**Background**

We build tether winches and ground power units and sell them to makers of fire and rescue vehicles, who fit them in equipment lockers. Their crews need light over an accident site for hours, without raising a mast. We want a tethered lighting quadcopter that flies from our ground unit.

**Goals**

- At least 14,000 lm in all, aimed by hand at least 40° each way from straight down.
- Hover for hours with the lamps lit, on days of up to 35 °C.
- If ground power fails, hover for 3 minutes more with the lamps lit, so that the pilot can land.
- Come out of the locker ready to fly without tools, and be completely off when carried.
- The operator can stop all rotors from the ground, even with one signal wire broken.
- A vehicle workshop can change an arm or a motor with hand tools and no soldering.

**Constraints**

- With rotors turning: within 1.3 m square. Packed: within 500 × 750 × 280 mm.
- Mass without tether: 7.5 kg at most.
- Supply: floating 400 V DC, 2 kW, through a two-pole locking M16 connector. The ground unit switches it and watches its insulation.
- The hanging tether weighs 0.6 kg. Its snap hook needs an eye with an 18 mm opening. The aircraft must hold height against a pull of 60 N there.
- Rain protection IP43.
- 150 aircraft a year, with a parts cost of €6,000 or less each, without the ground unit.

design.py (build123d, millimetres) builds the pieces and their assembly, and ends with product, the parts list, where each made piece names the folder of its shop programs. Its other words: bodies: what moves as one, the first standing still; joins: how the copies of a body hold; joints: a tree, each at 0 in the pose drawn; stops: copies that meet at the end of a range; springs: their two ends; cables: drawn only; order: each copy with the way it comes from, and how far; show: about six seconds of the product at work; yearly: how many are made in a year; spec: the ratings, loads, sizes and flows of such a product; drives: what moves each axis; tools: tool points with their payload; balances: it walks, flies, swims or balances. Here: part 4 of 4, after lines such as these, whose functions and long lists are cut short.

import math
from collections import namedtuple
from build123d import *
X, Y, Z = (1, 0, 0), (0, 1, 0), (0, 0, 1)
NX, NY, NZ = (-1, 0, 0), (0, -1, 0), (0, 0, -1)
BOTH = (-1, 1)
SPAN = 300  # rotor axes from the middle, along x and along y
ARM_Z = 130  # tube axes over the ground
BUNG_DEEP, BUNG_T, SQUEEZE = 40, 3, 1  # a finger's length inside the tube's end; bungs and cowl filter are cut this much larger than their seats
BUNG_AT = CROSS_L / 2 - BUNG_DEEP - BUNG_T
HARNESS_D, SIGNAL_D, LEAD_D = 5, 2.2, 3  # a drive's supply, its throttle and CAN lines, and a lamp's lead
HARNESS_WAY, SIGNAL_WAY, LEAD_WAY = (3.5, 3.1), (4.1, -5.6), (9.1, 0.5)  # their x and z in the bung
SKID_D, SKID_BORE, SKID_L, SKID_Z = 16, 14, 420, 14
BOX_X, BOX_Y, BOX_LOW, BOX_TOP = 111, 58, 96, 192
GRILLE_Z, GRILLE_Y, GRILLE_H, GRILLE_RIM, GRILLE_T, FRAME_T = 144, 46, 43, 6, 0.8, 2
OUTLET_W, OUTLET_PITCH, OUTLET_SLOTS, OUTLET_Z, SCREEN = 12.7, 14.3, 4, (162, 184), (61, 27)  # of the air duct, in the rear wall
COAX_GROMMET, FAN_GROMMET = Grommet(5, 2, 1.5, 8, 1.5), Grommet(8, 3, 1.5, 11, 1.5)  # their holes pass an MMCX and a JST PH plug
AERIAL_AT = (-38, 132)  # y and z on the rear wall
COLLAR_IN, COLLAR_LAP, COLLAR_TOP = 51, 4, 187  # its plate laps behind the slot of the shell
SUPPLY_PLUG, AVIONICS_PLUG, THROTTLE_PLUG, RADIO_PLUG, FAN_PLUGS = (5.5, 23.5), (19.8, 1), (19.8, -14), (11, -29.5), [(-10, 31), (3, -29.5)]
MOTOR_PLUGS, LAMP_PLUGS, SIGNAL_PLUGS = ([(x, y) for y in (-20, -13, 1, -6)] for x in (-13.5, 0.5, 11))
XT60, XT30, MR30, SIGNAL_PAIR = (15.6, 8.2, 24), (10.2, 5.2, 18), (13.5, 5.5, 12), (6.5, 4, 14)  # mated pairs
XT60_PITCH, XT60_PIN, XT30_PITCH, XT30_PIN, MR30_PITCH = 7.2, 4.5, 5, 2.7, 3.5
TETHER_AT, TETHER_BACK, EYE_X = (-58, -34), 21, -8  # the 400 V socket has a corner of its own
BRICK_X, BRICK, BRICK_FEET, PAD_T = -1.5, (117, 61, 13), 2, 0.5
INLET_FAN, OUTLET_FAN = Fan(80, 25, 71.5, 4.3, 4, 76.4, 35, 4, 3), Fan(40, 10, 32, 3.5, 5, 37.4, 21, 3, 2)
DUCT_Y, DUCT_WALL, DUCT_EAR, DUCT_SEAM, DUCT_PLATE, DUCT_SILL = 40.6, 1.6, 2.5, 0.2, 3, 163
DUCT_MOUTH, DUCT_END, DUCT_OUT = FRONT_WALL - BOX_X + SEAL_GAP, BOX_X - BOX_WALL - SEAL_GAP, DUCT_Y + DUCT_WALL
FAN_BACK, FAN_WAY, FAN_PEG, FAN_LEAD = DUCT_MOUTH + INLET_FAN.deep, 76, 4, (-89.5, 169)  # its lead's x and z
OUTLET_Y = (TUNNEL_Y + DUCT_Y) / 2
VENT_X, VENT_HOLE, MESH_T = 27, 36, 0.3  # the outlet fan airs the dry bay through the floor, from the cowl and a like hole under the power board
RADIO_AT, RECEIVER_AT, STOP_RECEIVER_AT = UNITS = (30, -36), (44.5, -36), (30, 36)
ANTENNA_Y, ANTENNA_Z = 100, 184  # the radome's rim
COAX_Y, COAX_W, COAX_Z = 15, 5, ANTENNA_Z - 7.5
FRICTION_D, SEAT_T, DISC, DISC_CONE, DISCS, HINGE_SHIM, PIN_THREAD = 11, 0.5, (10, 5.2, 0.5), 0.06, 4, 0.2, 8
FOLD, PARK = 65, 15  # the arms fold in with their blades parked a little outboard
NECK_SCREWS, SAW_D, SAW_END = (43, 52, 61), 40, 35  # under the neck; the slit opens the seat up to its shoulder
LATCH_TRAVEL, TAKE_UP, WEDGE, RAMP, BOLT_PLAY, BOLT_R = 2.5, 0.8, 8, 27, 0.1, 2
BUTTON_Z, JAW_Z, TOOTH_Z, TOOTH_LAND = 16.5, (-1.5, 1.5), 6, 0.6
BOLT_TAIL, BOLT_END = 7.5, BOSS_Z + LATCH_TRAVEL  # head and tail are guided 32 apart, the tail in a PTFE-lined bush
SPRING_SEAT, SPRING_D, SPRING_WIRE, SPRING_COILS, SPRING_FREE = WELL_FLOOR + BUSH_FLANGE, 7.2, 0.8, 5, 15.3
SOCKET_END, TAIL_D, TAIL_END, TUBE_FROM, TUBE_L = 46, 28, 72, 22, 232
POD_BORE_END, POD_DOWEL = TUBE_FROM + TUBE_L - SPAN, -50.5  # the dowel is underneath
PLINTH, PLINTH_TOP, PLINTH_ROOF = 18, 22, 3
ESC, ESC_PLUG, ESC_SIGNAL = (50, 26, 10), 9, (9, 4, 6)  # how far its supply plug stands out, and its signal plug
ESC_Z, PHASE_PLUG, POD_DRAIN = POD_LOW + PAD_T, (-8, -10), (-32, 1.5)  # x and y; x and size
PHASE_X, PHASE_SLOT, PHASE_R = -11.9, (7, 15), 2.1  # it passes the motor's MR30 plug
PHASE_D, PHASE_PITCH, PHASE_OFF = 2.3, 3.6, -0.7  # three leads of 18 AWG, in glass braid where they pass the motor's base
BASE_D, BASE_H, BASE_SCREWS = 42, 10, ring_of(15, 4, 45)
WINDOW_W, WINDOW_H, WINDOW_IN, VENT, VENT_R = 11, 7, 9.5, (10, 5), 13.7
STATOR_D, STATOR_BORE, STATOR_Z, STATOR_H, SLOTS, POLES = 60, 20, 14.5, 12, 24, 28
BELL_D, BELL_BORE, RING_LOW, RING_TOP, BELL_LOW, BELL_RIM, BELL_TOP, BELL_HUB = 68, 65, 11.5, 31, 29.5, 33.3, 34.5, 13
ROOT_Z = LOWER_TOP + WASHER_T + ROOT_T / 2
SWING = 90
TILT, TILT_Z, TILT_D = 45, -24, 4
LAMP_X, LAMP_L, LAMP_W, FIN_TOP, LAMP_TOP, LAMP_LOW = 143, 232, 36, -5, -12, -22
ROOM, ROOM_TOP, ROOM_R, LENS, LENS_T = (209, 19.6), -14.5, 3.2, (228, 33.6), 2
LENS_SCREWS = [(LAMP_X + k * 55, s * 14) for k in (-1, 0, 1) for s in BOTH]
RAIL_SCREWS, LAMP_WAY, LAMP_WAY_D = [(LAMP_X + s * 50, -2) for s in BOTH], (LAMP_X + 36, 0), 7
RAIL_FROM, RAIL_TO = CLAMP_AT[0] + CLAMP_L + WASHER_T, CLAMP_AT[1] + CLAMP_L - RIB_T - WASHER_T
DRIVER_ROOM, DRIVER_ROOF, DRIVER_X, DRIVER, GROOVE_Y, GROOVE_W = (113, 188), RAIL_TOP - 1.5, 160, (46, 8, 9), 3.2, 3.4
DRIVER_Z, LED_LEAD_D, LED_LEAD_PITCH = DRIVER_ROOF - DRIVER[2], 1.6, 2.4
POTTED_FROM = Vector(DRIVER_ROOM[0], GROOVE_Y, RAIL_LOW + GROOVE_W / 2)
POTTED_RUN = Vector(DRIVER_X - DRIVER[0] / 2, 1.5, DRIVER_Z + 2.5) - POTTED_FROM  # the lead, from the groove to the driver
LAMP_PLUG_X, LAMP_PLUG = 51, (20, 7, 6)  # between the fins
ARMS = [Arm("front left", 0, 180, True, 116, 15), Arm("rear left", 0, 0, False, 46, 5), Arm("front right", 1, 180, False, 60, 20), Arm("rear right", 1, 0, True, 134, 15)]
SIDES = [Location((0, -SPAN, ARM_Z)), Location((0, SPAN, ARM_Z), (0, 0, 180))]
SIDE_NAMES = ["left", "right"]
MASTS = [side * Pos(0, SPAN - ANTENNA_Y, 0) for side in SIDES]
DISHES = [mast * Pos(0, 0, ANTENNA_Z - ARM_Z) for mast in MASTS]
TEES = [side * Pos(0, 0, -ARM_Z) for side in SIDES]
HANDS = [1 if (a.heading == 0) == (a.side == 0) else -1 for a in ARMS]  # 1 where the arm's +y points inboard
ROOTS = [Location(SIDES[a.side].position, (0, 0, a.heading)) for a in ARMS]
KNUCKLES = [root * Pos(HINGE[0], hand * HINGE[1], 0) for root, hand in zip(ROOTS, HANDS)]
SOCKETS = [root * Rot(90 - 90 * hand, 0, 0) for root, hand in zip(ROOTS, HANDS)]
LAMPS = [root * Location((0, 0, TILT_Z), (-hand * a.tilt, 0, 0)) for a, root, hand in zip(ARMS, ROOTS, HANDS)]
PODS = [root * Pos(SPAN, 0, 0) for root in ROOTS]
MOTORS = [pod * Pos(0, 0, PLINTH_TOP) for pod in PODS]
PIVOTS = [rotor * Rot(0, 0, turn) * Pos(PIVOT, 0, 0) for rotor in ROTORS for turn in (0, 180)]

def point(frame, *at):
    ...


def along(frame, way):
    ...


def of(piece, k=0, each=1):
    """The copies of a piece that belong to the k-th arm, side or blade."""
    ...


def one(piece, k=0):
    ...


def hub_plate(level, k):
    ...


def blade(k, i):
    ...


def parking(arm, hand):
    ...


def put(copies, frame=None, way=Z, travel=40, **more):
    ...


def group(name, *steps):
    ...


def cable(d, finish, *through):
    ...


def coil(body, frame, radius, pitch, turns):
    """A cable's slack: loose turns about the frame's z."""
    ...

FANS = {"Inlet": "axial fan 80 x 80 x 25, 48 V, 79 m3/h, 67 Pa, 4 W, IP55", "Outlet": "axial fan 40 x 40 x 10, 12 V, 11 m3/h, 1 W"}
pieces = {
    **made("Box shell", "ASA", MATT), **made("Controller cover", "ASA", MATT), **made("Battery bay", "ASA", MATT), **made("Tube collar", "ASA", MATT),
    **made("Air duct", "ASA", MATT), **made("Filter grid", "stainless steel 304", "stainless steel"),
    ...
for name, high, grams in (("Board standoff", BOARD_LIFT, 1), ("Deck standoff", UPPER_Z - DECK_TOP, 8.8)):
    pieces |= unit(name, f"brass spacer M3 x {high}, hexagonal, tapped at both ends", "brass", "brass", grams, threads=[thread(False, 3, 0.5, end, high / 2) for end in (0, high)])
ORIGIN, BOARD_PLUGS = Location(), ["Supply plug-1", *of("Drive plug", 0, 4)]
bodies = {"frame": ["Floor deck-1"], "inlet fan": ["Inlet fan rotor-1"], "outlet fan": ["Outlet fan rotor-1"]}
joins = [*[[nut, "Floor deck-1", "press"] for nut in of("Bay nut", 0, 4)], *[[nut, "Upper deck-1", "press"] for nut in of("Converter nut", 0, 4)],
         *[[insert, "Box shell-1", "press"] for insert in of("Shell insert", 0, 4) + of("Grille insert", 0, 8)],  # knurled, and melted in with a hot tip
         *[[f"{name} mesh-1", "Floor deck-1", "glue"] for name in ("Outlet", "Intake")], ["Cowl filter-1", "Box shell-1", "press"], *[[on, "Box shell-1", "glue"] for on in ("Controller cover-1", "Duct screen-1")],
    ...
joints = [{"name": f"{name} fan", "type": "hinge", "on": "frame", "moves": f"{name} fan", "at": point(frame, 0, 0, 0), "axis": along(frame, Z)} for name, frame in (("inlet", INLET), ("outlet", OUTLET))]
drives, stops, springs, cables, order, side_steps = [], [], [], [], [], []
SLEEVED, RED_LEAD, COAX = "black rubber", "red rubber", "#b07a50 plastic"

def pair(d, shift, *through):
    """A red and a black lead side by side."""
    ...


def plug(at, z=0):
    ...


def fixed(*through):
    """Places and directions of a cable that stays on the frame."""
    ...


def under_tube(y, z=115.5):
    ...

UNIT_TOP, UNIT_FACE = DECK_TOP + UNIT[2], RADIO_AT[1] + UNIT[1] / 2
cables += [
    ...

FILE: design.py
    *pair(1.3, (1.6, 1.6, 0), *fixed((plug(RADIO_PLUG), Z), (plug(RADIO_PLUG, 7), Z), (plug((RADIO_PLUG[0] + 6, RADIO_PLUG[1]), 12), X)), *under_tube(-11), *fixed(((RADIO_AT[0] - 6, -11, 116), X), ((RADIO_AT[0], UNIT_FACE, 118), NY))),
    *pair(1.3, (0, 0, 1.6), *fixed(((RADIO_AT[0] + 4, UNIT_FACE, 122), Y), ((RADIO_AT[0] + 10, UNIT_FACE + 6, 122), X), ((RADIO_AT[0] + 16, UNIT_FACE, 122), NY))),
    *pair(1.3, (1.6, -1.6, 0), *fixed((plug(FAN_PLUGS[1]), Z), (plug(FAN_PLUGS[1], 7), Z), (plug((FAN_PLUGS[1][0] + 7, FAN_PLUGS[1][1] - 3.5), 14), X), ((-12, -17, 110), (1, 0, -0.6)), ((-2, -13, 105.5), (1, 0.7, 0)), ((VENT_X - OUTLET_FAN.side / 2, -10, 105.5), X))),
    cable(FAN_GROMMET.bore, SLEEVED, *fixed((plug(FAN_PLUGS[0]), Z), (plug(FAN_PLUGS[0], 10), Z), ((FAN_LEAD[0] + 9, 53.5, FAN_LEAD[1] - 8), (-1, 0, 1.1)),
                                            *[((FAN_LEAD[0], y, FAN_LEAD[1]), NY) for y in (DUCT_OUT + FAN_GROMMET.lip, 31)])),
    cable(1.8, COAX, *fixed(((RADIO_AT[0] + 4, -48, UNIT_TOP), Z), ((RADIO_AT[0] + 4, -48.5, 152), Z), ((44, -49.5, 161), X), ((70, -50, 161), X)), *coil("frame", Location((95, -43, 161), (0, 0, -90)), 6.5, 6, 3),
          *fixed(((104, -46, 168), NZ), ((102.5, AERIAL_AT[0], 140), NZ), ((BOX_X - 6, *AERIAL_AT), (1, 0, -1))))]

for s, (side, dish, mast, tee) in enumerate(zip(SIDES, DISHES, MASTS, TEES)):
    sign, arm_plugs = BOTH[s], of("Arm plug", s, 2) + of("Arm signal plug", s, 2)
    joins += [*[[one(clamp, s), "Cross tube-1", "clamp"] for clamp in ("Junction", "Antenna clamp", "Tube cap", "Tube saddle")],
              [one("Antenna base", s), one("Antenna post", s), "clamp"], [one("Leg socket", s), one("Leg post", s), "clamp"], *[[one("Skid tee", s), one(tube, s), "clamp"] for tube in ("Leg post", "Skid")],
              *[[end, one("Skid", s), "press"] for end in of("Foot sleeve", s, 2) + of("Skid plug", s, 2)], [one("Tube bung", s), "Cross tube-1", "press"],
              *[[held, one("Tube bung", s), "press"] for held in arm_plugs],
              *[[pressed, one("Junction", s), "press"] for pressed in (one("Junction cable bush", s), *of("Latch bush", s, 2))],
              [one("Saddle dowel", s), one("Tube saddle", s), "press"], [one("Antenna grommet", s), one("Tube collar", s), "snap"]]
    inside = [((34, 53, 152), NZ), ((38, 45, 144.5), NY), ((42, -17, 144.5), NY), ((RECEIVER_AT[0], -25, UNIT_TOP), NZ)] if s else [((RECEIVER_AT[0], -52.5, 150), NZ), ((RECEIVER_AT[0] + 4, -48, UNIT_TOP), NZ)]
    cables.append(cable(1.8, COAX, *fixed((point(dish, 0, COAX_Y, 0), NZ), (point(dish, 0, COAX_Y + 8, COAX_Z - ANTENNA_Z), (0, -sign, 0)), ((0, sign * COLLAR_IN, COAX_Z), (0, -sign, 0)),
                                          ((7, sign * 44.5, COAX_Z), X), ((24, sign * 47, COAX_Z), (1, 0.3 * sign, 0)), ((33, sign * 51.5, 166), NZ), *inside)))

    arm_steps = []
    for k in (2 * s, 2 * s + 1):
        a, root, hand, lamp, pod, motor, knuckle = ARMS[k], ROOTS[k], HANDS[k], LAMPS[k], PODS[k], MOTORS[k], KNUCKLES[k]
        arm, bar, rotor, fold, tilt, latch = (f"{a.name} {word}" for word in ("arm", "lamp", "rotor", "fold", "tilt", "latch"))
        blades = [f"{a.name} blade {i + 1}" for i in (0, 1)]
        outer, inner, clamps = of("Bearing outer ring", k, 2), of("Bearing inner ring", k, 2), of("Lamp clamp", k, 2)
        count = lambda *pairs: [name for piece, n in pairs for name in of(piece, k, n)]
        bodies[latch] = [one("Latch button", k)]
        bodies[arm] = count(("Arm socket", 1), ("Hinge bush", 1), ("Lower hinge bush", 1), ("Friction washer", 1), ("Strike", 1), ("Arm tube", 1), ("Lamp clamp", 2), ("Lamp clamp screw", 2), ("Pod", 1), ("Pod cover", 1),
                            ("Pod cover screw", 4), ("Speed controller pad", 1), ("Speed controller", 1), ("Motor base", 1), ("Motor screw", 4), ("Stator", 1), ("Bearing spacer", 1), ("Bearing outer ring", 2),
                            ("Strike shim", 1), ("Socket cable bush", 1), ("Pod cable bush", 1), ("Phase bung", 1), ("Socket dowel", 1), ("Pod dowel", 1))
        bodies[bar] = count(("Lamp housing", 1), ("Lamp rail", 1), ("Lamp driver", 1), ("Lamp potting", 1), ("Rail gasket", 1), ("LED pad", 1), ("LED board", 1), ("Rail screw", 2), ("Lamp gasket", 1), ("Lamp lens", 1), ("Lens bolt", 4), ("Lens nut", 4),
                            ("Lens screw", len(LENS_SCREWS)), ("Tilt washer", 2), ("Tilt spring", 2), ("Tilt screw", 2), ("Lamp plug", 1))
        bodies[rotor] = [hub_plate("Lower", k), hub_plate("Upper", k), *count(("Motor bell", 1), ("Magnet ring", 1), ("Motor shaft", 1), ("Bearing inner ring", 2), ("Shaft spacer", 1), ("Shaft washer", 1), ("Shaft screw", 1),
                                                                             ("Hub screw", 4), ("Blade stop", 2), ("Blade sleeve", 2), ("Blade washer", 4), ("Blade spring", 2), ("Blade screw", 2))]
        parked = {rotor: parking(a, hand), blades[0]: SWING, blades[1]: -SWING}
        level = hand * a.tilt
        joints += [{"name": latch, "type": "slide", "on": "frame", "moves": latch, "at": point(root, BOLT_TAIL, 0, 0), "axis": list(NZ), "range": [0, LATCH_TRAVEL]},
                   {"name": fold, "type": "hinge", "on": "frame", "moves": arm, "at": point(knuckle, 0, 0, 0), "axis": [0, 0, hand], "range": [0, FOLD],
                    "after": {**parked, latch: LATCH_TRAVEL}, "holds_by": [one("Friction washer", k), one("Junction", s)]},
                   {"name": tilt, "type": "hinge", "on": arm, "moves": bar, "at": point(lamp, LAMP_X, 0, 0), "axis": along(root, X), "range": [level - TILT, level + TILT], "holds_by": [of("Tilt spring", k, 2)[0], clamps[0]]},
                   {"name": rotor, "type": "hinge", "on": arm, "moves": rotor, "at": point(motor, 0, 0, STATOR_Z), "axis": list(Z)}]
        drives.append({"joint": rotor, "by": [one("Stator", k), one("Magnet ring", k)], "rated": 1.0, "peak": 1.0, "speed": 4800 * 6})  # the propeller takes the peak torque at 4150 rpm, and lifts 34 N
        springs.append({"copy": one("Latch spring", k), "from": ["frame", point(root, BOLT_TAIL, 0, SPRING_SEAT)], "to": [latch, point(root, BOLT_TAIL, 0, JAW_Z[0])]})
        stops += [*[{"joint": latch, "at": end, "between": [one("Latch button", k), stop]} for end, stop in ((0, one("Strike", k)), (LATCH_TRAVEL, one("Leg socket", s)))],
                  *[{"joint": fold, "at": end, "between": [one("Arm socket", k), one("Junction", s)]} for end in (0, FOLD)],
                  *[{"joint": tilt, "at": level + end * TILT, "between": [one("Lamp housing", k), clamps[0]]} for end in BOTH]]
        for i, name in enumerate(blades):
            bodies[name] = [blade(k, i)]
            joints.append({"name": name, "type": "hinge", "on": rotor, "moves": name, "at": point(PIVOTS[2 * k + i], 0, 0, ROOT_Z), "axis": list(Z), "range": [-SWING, SWING],
                           "holds_by": [blade(k, i), of("Blade washer", 2 * k + i, 2)[1]]})  # at rest; in flight the blade's own pull keeps it straight
            stops += [{"joint": name, "at": end * SWING, "between": [blade(k, i), one("Blade stop", 2 * k + i)]} for end in BOTH]
        joins += [*[[one("Arm tube", k), one(end, k), "glue"] for end in ("Arm socket", "Pod")], [one("Friction washer", k), one("Arm socket", k), "glue"],
                  *[[one(piece, k), one("Arm socket", k), "press"] for piece in ("Hinge bush", "Lower hinge bush", "Socket cable bush", "Socket dowel")],
                  *[[one(piece, k), one("Pod", k), "press"] for piece in ("Pod cable bush", "Pod dowel", "Phase bung")], [clamps[0], one("Arm socket", k), "clamp"], [clamps[1], one("Pod", k), "clamp"],
                  *[[one("Speed controller pad", k), one(to, k), "glue"] for to in ("Pod cover", "Speed controller")], [one("Lamp plug", k), one("Lamp housing", k), "glue"],
                  *[[one("Lamp potting", k), one(to, k), "glue"] for to in ("Lamp rail", "Lamp driver")], *[[one("Rail gasket", k), one(to, k), "glue"] for to in ("Lamp rail", "Lamp housing")],
                  [one("Stator", k), one("Motor base", k), "glue"], [one("Magnet ring", k), one("Motor bell", k), "glue"], [one("Motor shaft", k), one("Motor bell", k), "press"],
                  *[[ring, one("Motor base", k), "press"] for ring in outer], *[[one("LED pad", k), one(to, k), "glue"] for to in ("Lamp housing", "LED board")],
                  *[[dowel, hub_plate("Lower", k), "press"] for dowel in of("Blade stop", k, 2)]]

        out = along(root, X)
        outboard, lane = (0, sign, 0), out[0]
        gate, row = sign * (6 - 3 * lane), plug(MOTOR_PLUGS[k])[1]  # its place in the window of the cross tube, and on the board
        bunged = lambda x, z, off: fixed(((x * lane, sign * (BUNG_AT + BUNG_T / 2 + off), ARM_Z + z), outboard))
        # The spar's six leads of a side are twisted loosely: 55 mm of slack lets the plugs out of the tube's end, and the fold draws 20 mm of a lamp's lead
        spar = lambda x, z, level: [*fixed(((-20, gate, ARM_Z + level), X), ((x * lane, gate + sign * min(22, x * lane + 20), ARM_Z + z), outboard)),
                                    *coil("frame", Location(Plane((0, sign * 62, ARM_Z), (x * lane, 0, z), outboard)) * Rot(0, 0, 90), 8.5, 52, 2.5)]
        hinged = lambda x, z: [*fixed(((x * lane, sign * (SPAN - 23), ARM_Z + z), outboard)), *[(arm, point(root, u, hand * 8.2, z), out) for u in (x + 15, TUBE_FROM)]]
        slack = lambda first, turns: coil(arm, root * Location(Plane((62, 0, 0), first, X)), 8, 70, turns)  # the fold draws 13 mm out of the arm, and the pod's cover, let down to unplug it, 25
        cables += [
            cable(HARNESS_D, SLEEVED, *fixed((plug(MOTOR_PLUGS[k], XT30[2]), Z), ((-45, (3 * row + gate) / 4, 138), (1, (gate - row) / 30, 0))), *spar(*HARNESS_WAY, 3.5), *bunged(*HARNESS_WAY, -XT30[2] / 2)),
            cable(HARNESS_D, SLEEVED, *bunged(*HARNESS_WAY, XT30[2] / 2), *hinged(2.6, 0), *slack((0, hand, 0), 2),
                  *[(arm, point(pod, x, 0, ESC_Z + ESC[2] / 2), out) for x in (POD_BORE_END, -ESC[0] / 2 - ESC_PLUG)]),
            cable(SIGNAL_D, SLEEVED, *fixed((plug(SIGNAL_PLUGS[k]), Z), (plug(SIGNAL_PLUGS[k], 8), Z), ((-29, (row + gate) / 2, 122), (1, (gate - row) / 20, 0.6))), *spar(*SIGNAL_WAY, -4.2),
                  *bunged(*SIGNAL_WAY, -SIGNAL_PAIR[2] / 2)),
            cable(SIGNAL_D, SLEEVED, *bunged(*SIGNAL_WAY, SIGNAL_PAIR[2] / 2), *bunged(3.3, -3.4, 20), *hinged(3.3, -3.4), *slack(NZ, 2.5),
                  *[(arm, point(pod, x, 0, ESC_Z + ESC[2] + ESC_SIGNAL[1] / 2), out) for x in (POD_BORE_END, -ESC[0] / 2)]),
            *[cable(PHASE_D, RED_LEAD, (arm, point(pod, PHASE_PLUG[0] + MR30[2] / 2, PHASE_PLUG[1], z), out), (arm, point(pod, 11, 0, z - 1), along(pod, Y)), (arm, point(pod, 1, 10, z - 2), along(pod, NX)),  # a loop for the cover
                    *[(arm, point(pod, PHASE_X + PHASE_OFF, i * PHASE_PITCH, level), Z) for level in (PLINTH_TOP - PLINTH_ROOF, PLINTH_TOP)], (arm, point(motor, -VENT_R, i * 2.6, BASE_H), Z), (arm, point(motor, -VENT_R, i * 2.6, STATOR_Z), Z))
              for i in (-1, 0, 1) for z in [ESC_Z + ESC[2] + MR30[0] / 2 + i * MR30_PITCH]],
            cable(LEAD_D, SLEEVED, *fixed((plug(LAMP_PLUGS[k]), Z), (plug(LAMP_PLUGS[k], 8), Z), ((-35, (row + gate) / 2, 126), (1, (gate - row) / 20, 0.5))), *spar(*LEAD_WAY, -1),
                  *bunged(*LEAD_WAY, -XT30[2] / 2), *bunged(*LEAD_WAY, XT30[2] / 2),
                  *fixed(((6 * lane, sign * (SPAN - 42), 123.2), (-0.45 * lane, sign, -0.15)), ((1.5 * lane, sign * (SPAN - 25), 124.8), outboard), ((1.5 * lane, sign * (SPAN - 14), 124.8), outboard), ((1.5 * lane, sign * (SPAN + 4), 124.5), outboard),
                         ((2 * lane, sign * (SPAN + 16), 127), outboard), ((3 * lane, sign * (SPAN + 27), 117), (0.3 * lane, 0, -1)), ((15 * lane, sign * (SPAN + 19), 102), (0.7 * lane, -0.6 * sign, -0.4))),
                  (bar, point(lamp, LAMP_PLUG_X - LAMP_PLUG[0] / 2, GROOVE_Y, LAMP_TOP + LAMP_PLUG[2] / 2), out)),
            cable(LEAD_D, SLEEVED, (bar, point(lamp, LAMP_PLUG_X + LAMP_PLUG[0] / 2, GROOVE_Y, LAMP_TOP + LAMP_PLUG[2] / 2), out),
                  *[(bar, point(lamp, x, GROOVE_Y, POTTED_FROM.Z), out) for x in (RAIL_FROM - 1, DRIVER_ROOM[0] - 3)],
                  *[(bar, point(lamp, *(POTTED_FROM + POTTED_RUN * share)), along(lamp, POTTED_RUN)) for share in (0.15, 1)]),
            *pair(LED_LEAD_D, [LED_LEAD_PITCH * v for v in along(lamp, Y)], *[(bar, point(lamp, *LAMP_WAY, z), along(lamp, NZ)) for z in (DRIVER_Z, ROOM_TOP - PAD_T)])]

        order += [
            group(f"{a.name} bell", put(one("Motor bell", k)), put(one("Motor shaft", k), motor), put(one("Magnet ring", k), motor, NZ)),
            group(f"{a.name} motor", put(one("Motor base", k)), put([outer[1], inner[1]], motor, NZ), put(one("Stator", k), motor), put(f"@{a.name} bell", motor),
                  put([one("Bearing spacer", k), one("Shaft spacer", k)], motor, NZ), put([outer[0], inner[0]], motor, NZ), put(one("Shaft washer", k), motor, NZ), put(one("Shaft screw", k), motor, NZ)),
            group(f"{a.name} cover", put(one("Pod cover", k)), put(one("Speed controller pad", k), pod), put(one("Speed controller", k), pod)),
            group(f"{a.name} pod", put(one("Pod", k)), put(one("Pod cable bush", k), pod, NX, 45),
                  put(f"@{a.name} motor", pod), put(of("Motor screw", k, 4), pod, NZ, 50), put(one("Phase bung", k), pod, NZ), put(f"@{a.name} cover", pod, NZ), put(of("Pod cover screw", k, 4), pod, NZ)),
            group(f"{a.name} rail", put(one("Lamp rail", k)), put(one("Lamp driver", k), lamp, NZ), {"put": [one("Lamp potting", k)], "in_place": "poured"}),
            group(bar, put(one("Lamp housing", k)), put([one("Rail gasket", k), one("Lamp plug", k)], lamp), put(f"@{a.name} rail", lamp),
                  put(one("LED pad", k), lamp, NZ), put(one("LED board", k), lamp, NZ), put(of("Rail screw", k, 2), lamp, NZ),
                  put(one("Lamp gasket", k), lamp, NZ), put(one("Lamp lens", k), lamp, NZ), put(of("Lens screw", k, len(LENS_SCREWS)), lamp, NZ), put(of("Lens bolt", k, 4), lamp, NZ), put(of("Lens nut", k, 4), lamp),
                  *[put(of(piece, k, 2)[i], root, Z if piece == "Lamp clamp" else way, 70) for i, way in enumerate((NX, X)) for piece in ("Tilt washer", "Lamp clamp", "Tilt spring", "Tilt screw")]),
            group(arm, put(one("Arm socket", k)), put(one("Hinge bush", k), root), put(one("Lower hinge bush", k), root, NZ), put(one("Friction washer", k), root, NZ),
                  put(one("Socket cable bush", k), root, NX), put(one("Strike shim", k), root, NX), put(one("Strike", k), root, NX), put(one("Arm tube", k), root, X, 70), put(one("Socket dowel", k), SOCKETS[k], NY, 15),
                  put(f"@{bar}", root, X, 260), put(f"@{a.name} pod", root, X, 60), put(one("Pod dowel", k), root, NZ, 10), put(of("Lamp clamp screw", k, 2), root))]
        arm_steps += [put(f"@{arm}", root, X, 30, aside={one("Latch button", k): [0, 0, -LATCH_TRAVEL]}), put(one("Hinge pin", k), root, Z, 50),
                      *[put(copy, root, NZ, 12) for copy in (one("Hinge washer", k), *of("Hinge spring", k, 2 * DISCS), one("Hinge shim", k), one("Hinge end washer", k), one("Hinge screw", k))]]

    order += [
        group(f"{SIDE_NAMES[s]} skid", put(one("Skid tee", s)), put(one("Skid", s), tee, X, SKID_L), put(one("Skid screw", s), tee, NY),
              *[put(of(piece, s, 2)[i], tee, way, 90) for piece in ("Foot sleeve", "Skid plug") for i, way in enumerate((X, NX))]),
        group(f"{SIDE_NAMES[s]} dish", put(one("Antenna base", s)), put(one("Antenna element", s), dish), put(of("Element screw", s, 2), dish, NZ), put(one("Radome", s), dish, Z, 50), put(of("Radome screw", s, 4), dish, NZ)),
        group(f"{SIDE_NAMES[s]} collar", put(one("Tube collar", s)), put(one("Antenna grommet", s), side, Y, 15)),
        group(f"{SIDE_NAMES[s]} saddle", put(one("Tube saddle", s)), put(one("Saddle dowel", s), side)),
        group(f"{SIDE_NAMES[s]} side", put(one("Junction", s)), put(one("Junction cable bush", s), side, Y, 55), *[put(of(piece, s, 2), side, Z, 50) for piece in ("Latch bush", "Latch spring", "Latch button")],
              put(one("Latch plate", s), side), put(of("Latch plate screw", s, 4), side), put(one("Leg socket", s), side, NZ), put(of("Leg socket screw", s, 2), side, NZ),
              put(one("Leg post", s), side, NZ), put(one("Leg pinch screw", s), side, NX, 20), put(f"@{SIDE_NAMES[s]} skid", side, NZ), put(one("Tee pinch screw", s), side, NY), *arm_steps),
        group(f"{SIDE_NAMES[s]} plugs", put(one("Tube bung", s)), put(arm_plugs, side, NY, 20))]
    side_steps += [put(f"@{SIDE_NAMES[s]} collar", side, NY, 240), put(one("Antenna clamp", s), side, NY, 200), put(one("Antenna post", s), side), put(one("Antenna post screw", s), side), put(of("Antenna clamp screw", s, 2), side, NZ),
                   put(f"@{SIDE_NAMES[s]} dish", side), put(of("Antenna flange screw", s, 4), side, NY, 15), put(of("Antenna base nut", s, 2), side, NX), put(of("Antenna base screw", s, 2), side, X),
                   put(f"@{SIDE_NAMES[s]} plugs", side, NY, 60), put(f"@{SIDE_NAMES[s]} side", side, NY, 50), put(one("Junction set screw", s), side, X, 15), put(of("Junction screw", s, len(NECK_SCREWS)), side, X)]

# The spar's leads are drawn through the bare tube on the bench, and plugged into the open board as it is laid in. Each side is cabled on the bench too: its plugs meet the spar's
# in front of the tube's end, go in with the bung, and the junction slides on after them. The arming socket hangs on the module's leads, and comes down with the upper deck.
order += [
    group("upper deck", put("Upper deck-1"), put(of("Converter nut", 0, 4), ORIGIN, NZ), put(of("Battery pad", 0, 2), ORIGIN, NZ), put("Changeover pad-1", ORIGIN), put("Changeover module-1", ORIGIN)),
    *[group(f"{name} fan", put([f"{name} fan frame-1", f"{name} fan rotor-1"])) for name in FANS],
    group("board", put("Power board-1"), put(BOARD_PLUGS, ORIGIN)),
    group("duct", put("Air duct-1"), put("@Inlet fan", ORIGIN, NX), put(of("Inlet fan screw", 0, 3), ORIGIN, X, 2 * BOX_X), put("Fan grommet-1", ORIGIN, Y, 15),
          put("Inlet gasket-1", ORIGIN, NX), put("Outlet gasket-1", ORIGIN, X), put(of("Damper", 0, 4), ORIGIN), put("Flight controller-1", ORIGIN)),
    group("bay", put("Battery bay-1"), put(of("Battery cushion", 0, 2), ORIGIN, Z, 60), put("Battery-1", ORIGIN, Z, 70), put("Pack bung-1", ORIGIN, NX)),
    group("shell", put("Box shell-1"), put(of("Shell insert", 0, 4), ORIGIN, NZ), put(of("Grille insert", 0, 8), ORIGIN, NX), put("Controller cover-1", ORIGIN), put("Cowl filter-1", ORIGIN, NZ, 20),
          put(["Aerial-1", "Duct screen-1"], ORIGIN, X), {"put": ["Aerial nut-1"], "path": [[-20, 0, 0], [0, 0, -50]]}, put("Filter grid-1", ORIGIN, NX), put("Inlet filter-1", ORIGIN, NX),
          put("Grille-1", ORIGIN, NX), put("Grille frame-1", ORIGIN, NX), put(of("Grille screw", 0, 8), ORIGIN, NX)),
    put("Floor deck-1"), put(of("Bay nut", 0, 4), ORIGIN), put(["Tether socket-1", "Tether eye-1"], ORIGIN, NZ), put(["Tether socket nut-1", "Eye washer-1"], ORIGIN), put("Eye nut-1", ORIGIN),
    put(["Outlet mesh-1", "Intake mesh-1"], ORIGIN), put("@Outlet fan", ORIGIN), put(of("Outlet fan screw", 0, 4) + of("Board screw", 0, 4), ORIGIN, NZ), put(of("Outlet fan nut", 0, 4) + of("Board standoff", 0, 4), ORIGIN),
    put("@board", ORIGIN), put(of("Board nut", 0, 4), ORIGIN), *[put(f"@{name} saddle", ORIGIN) for name in SIDE_NAMES],
    put([*of("Deck standoff", 0, 2), "Radio-1", "Satellite receiver-1", "Stop receiver-1"], ORIGIN), put(of("Floor screw", 0, 10) + of("Unit screw", 0, 6), ORIGIN, NZ),
    put("Cross tube-1", ORIGIN), put(of("Tube cap", 0, 2), ORIGIN), put("@upper deck", ORIGIN), put(of("Cap screw", 0, 8) + of("Upper deck screw", 0, 2), ORIGIN),
    {"put": ["Arming socket-1"], "path": [[0, 0, 16], [0, 40, 0]]}, put(of("Arming socket screw", 0, 2), ORIGIN, NZ),
    *[put(f"{name}-1", ORIGIN) for name in ("Converter", "Converter pad", "Heat sink")], put(of("Converter screw", 0, 4), ORIGIN),
    put("Converter input plug-1", ORIGIN, NX, 30), put("Converter output plug-1", ORIGIN, NY), put("@duct", ORIGIN, Z, 100), put(of("Duct screw", 0, 4), ORIGIN),
    *side_steps, put("@bay", ORIGIN, NZ, 80), put(of("Bay screw", 0, 4), ORIGIN, NZ), put("@shell", ORIGIN, Z, 150), put(of("Shell screw", 0, 4), ORIGIN, NZ)]
for k, a in enumerate(ARMS):
    washers = of("Blade washer", k, 4)
    order += [group(f"{a.name} hub", put(hub_plate("Lower", k)), put(of("Blade stop", k, 2), ORIGIN)), put(f"@{a.name} hub", ORIGIN),
              *[put(copies, ORIGIN) for copies in (of("Hub screw", k, 4), of("Blade sleeve", k, 2), washers[::2], [blade(k, 0), blade(k, 1)], washers[1::2], of("Blade spring", k, 2), hub_plate("Upper", k), of("Blade screw", k, 2))]]
order.append(put("Arming plug-1", ORIGIN, NZ, 25))


def all_arms(word, value):
    return {f"{a.name} {word}": value(a, hand) for a, hand in zip(ARMS, HANDS)}


def turns(count, parked=False):
    return all_arms("rotor", lambda a, hand: (-360 if a.clockwise else 360) * count + parked * parking(a, hand))


show = [{"light": True, "seconds": 0.3},
        {"move": {**turns(3), "inlet fan": 1440, "outlet fan": 1440, **all_arms("tilt", lambda a, hand: hand * (a.tilt - 40))}, "seconds": 1.6, "steady": True},
        {"move": {**turns(6, True), "inlet fan": 2880, "outlet fan": 2880, **all_arms("tilt", lambda a, hand: hand * (a.tilt + 10))}, "seconds": 1.6, "steady": True},
        {"move": {**all_arms("blade 1", lambda a, hand: SWING), **all_arms("blade 2", lambda a, hand: -SWING), **all_arms("tilt", lambda a, hand: hand * a.tilt), **all_arms("latch", lambda a, hand: LATCH_TRAVEL)}, "seconds": 1},
        {"move": all_arms("fold", lambda a, hand: FOLD), "seconds": 1.5}]

product = {
    "name": "Tethered lighting quadcopter", "yearly": 150, "balances": True,
    "pieces": pieces, "bodies": bodies, "joins": joins, "joints": joints, "stops": stops, "springs": springs, "drives": drives, "cables": cables, "order": order, "show": show,
    "tools": [{"on": "Tether eye-1", "at": [EYE_X, 0, BOX_LOW - 28], "payload_kg": 0.6}],
    "spec": {"grams": 7000,
             "volts": 400, "watts": 2000, "ip": 43, "flows": [{"of": "air", "in": [FAN_BACK + DUCT_PLATE + 2, 0, GRILLE_Z + 25], "out": [DUCT_END - 1, OUTLET_Y + OUTLET_PITCH / 2, sum(OUTLET_Z) / 2], "bore": 2}],
             "loads": [*[{"on": one("Motor bell", k), "newtons": 34, "way": list(Z), "at": point(motor, 0, 0, BELL_TOP)} for k, motor in enumerate(MOTORS)], {"on": "Tether eye-1", "newtons": 60, "way": list(NZ)}]},
}
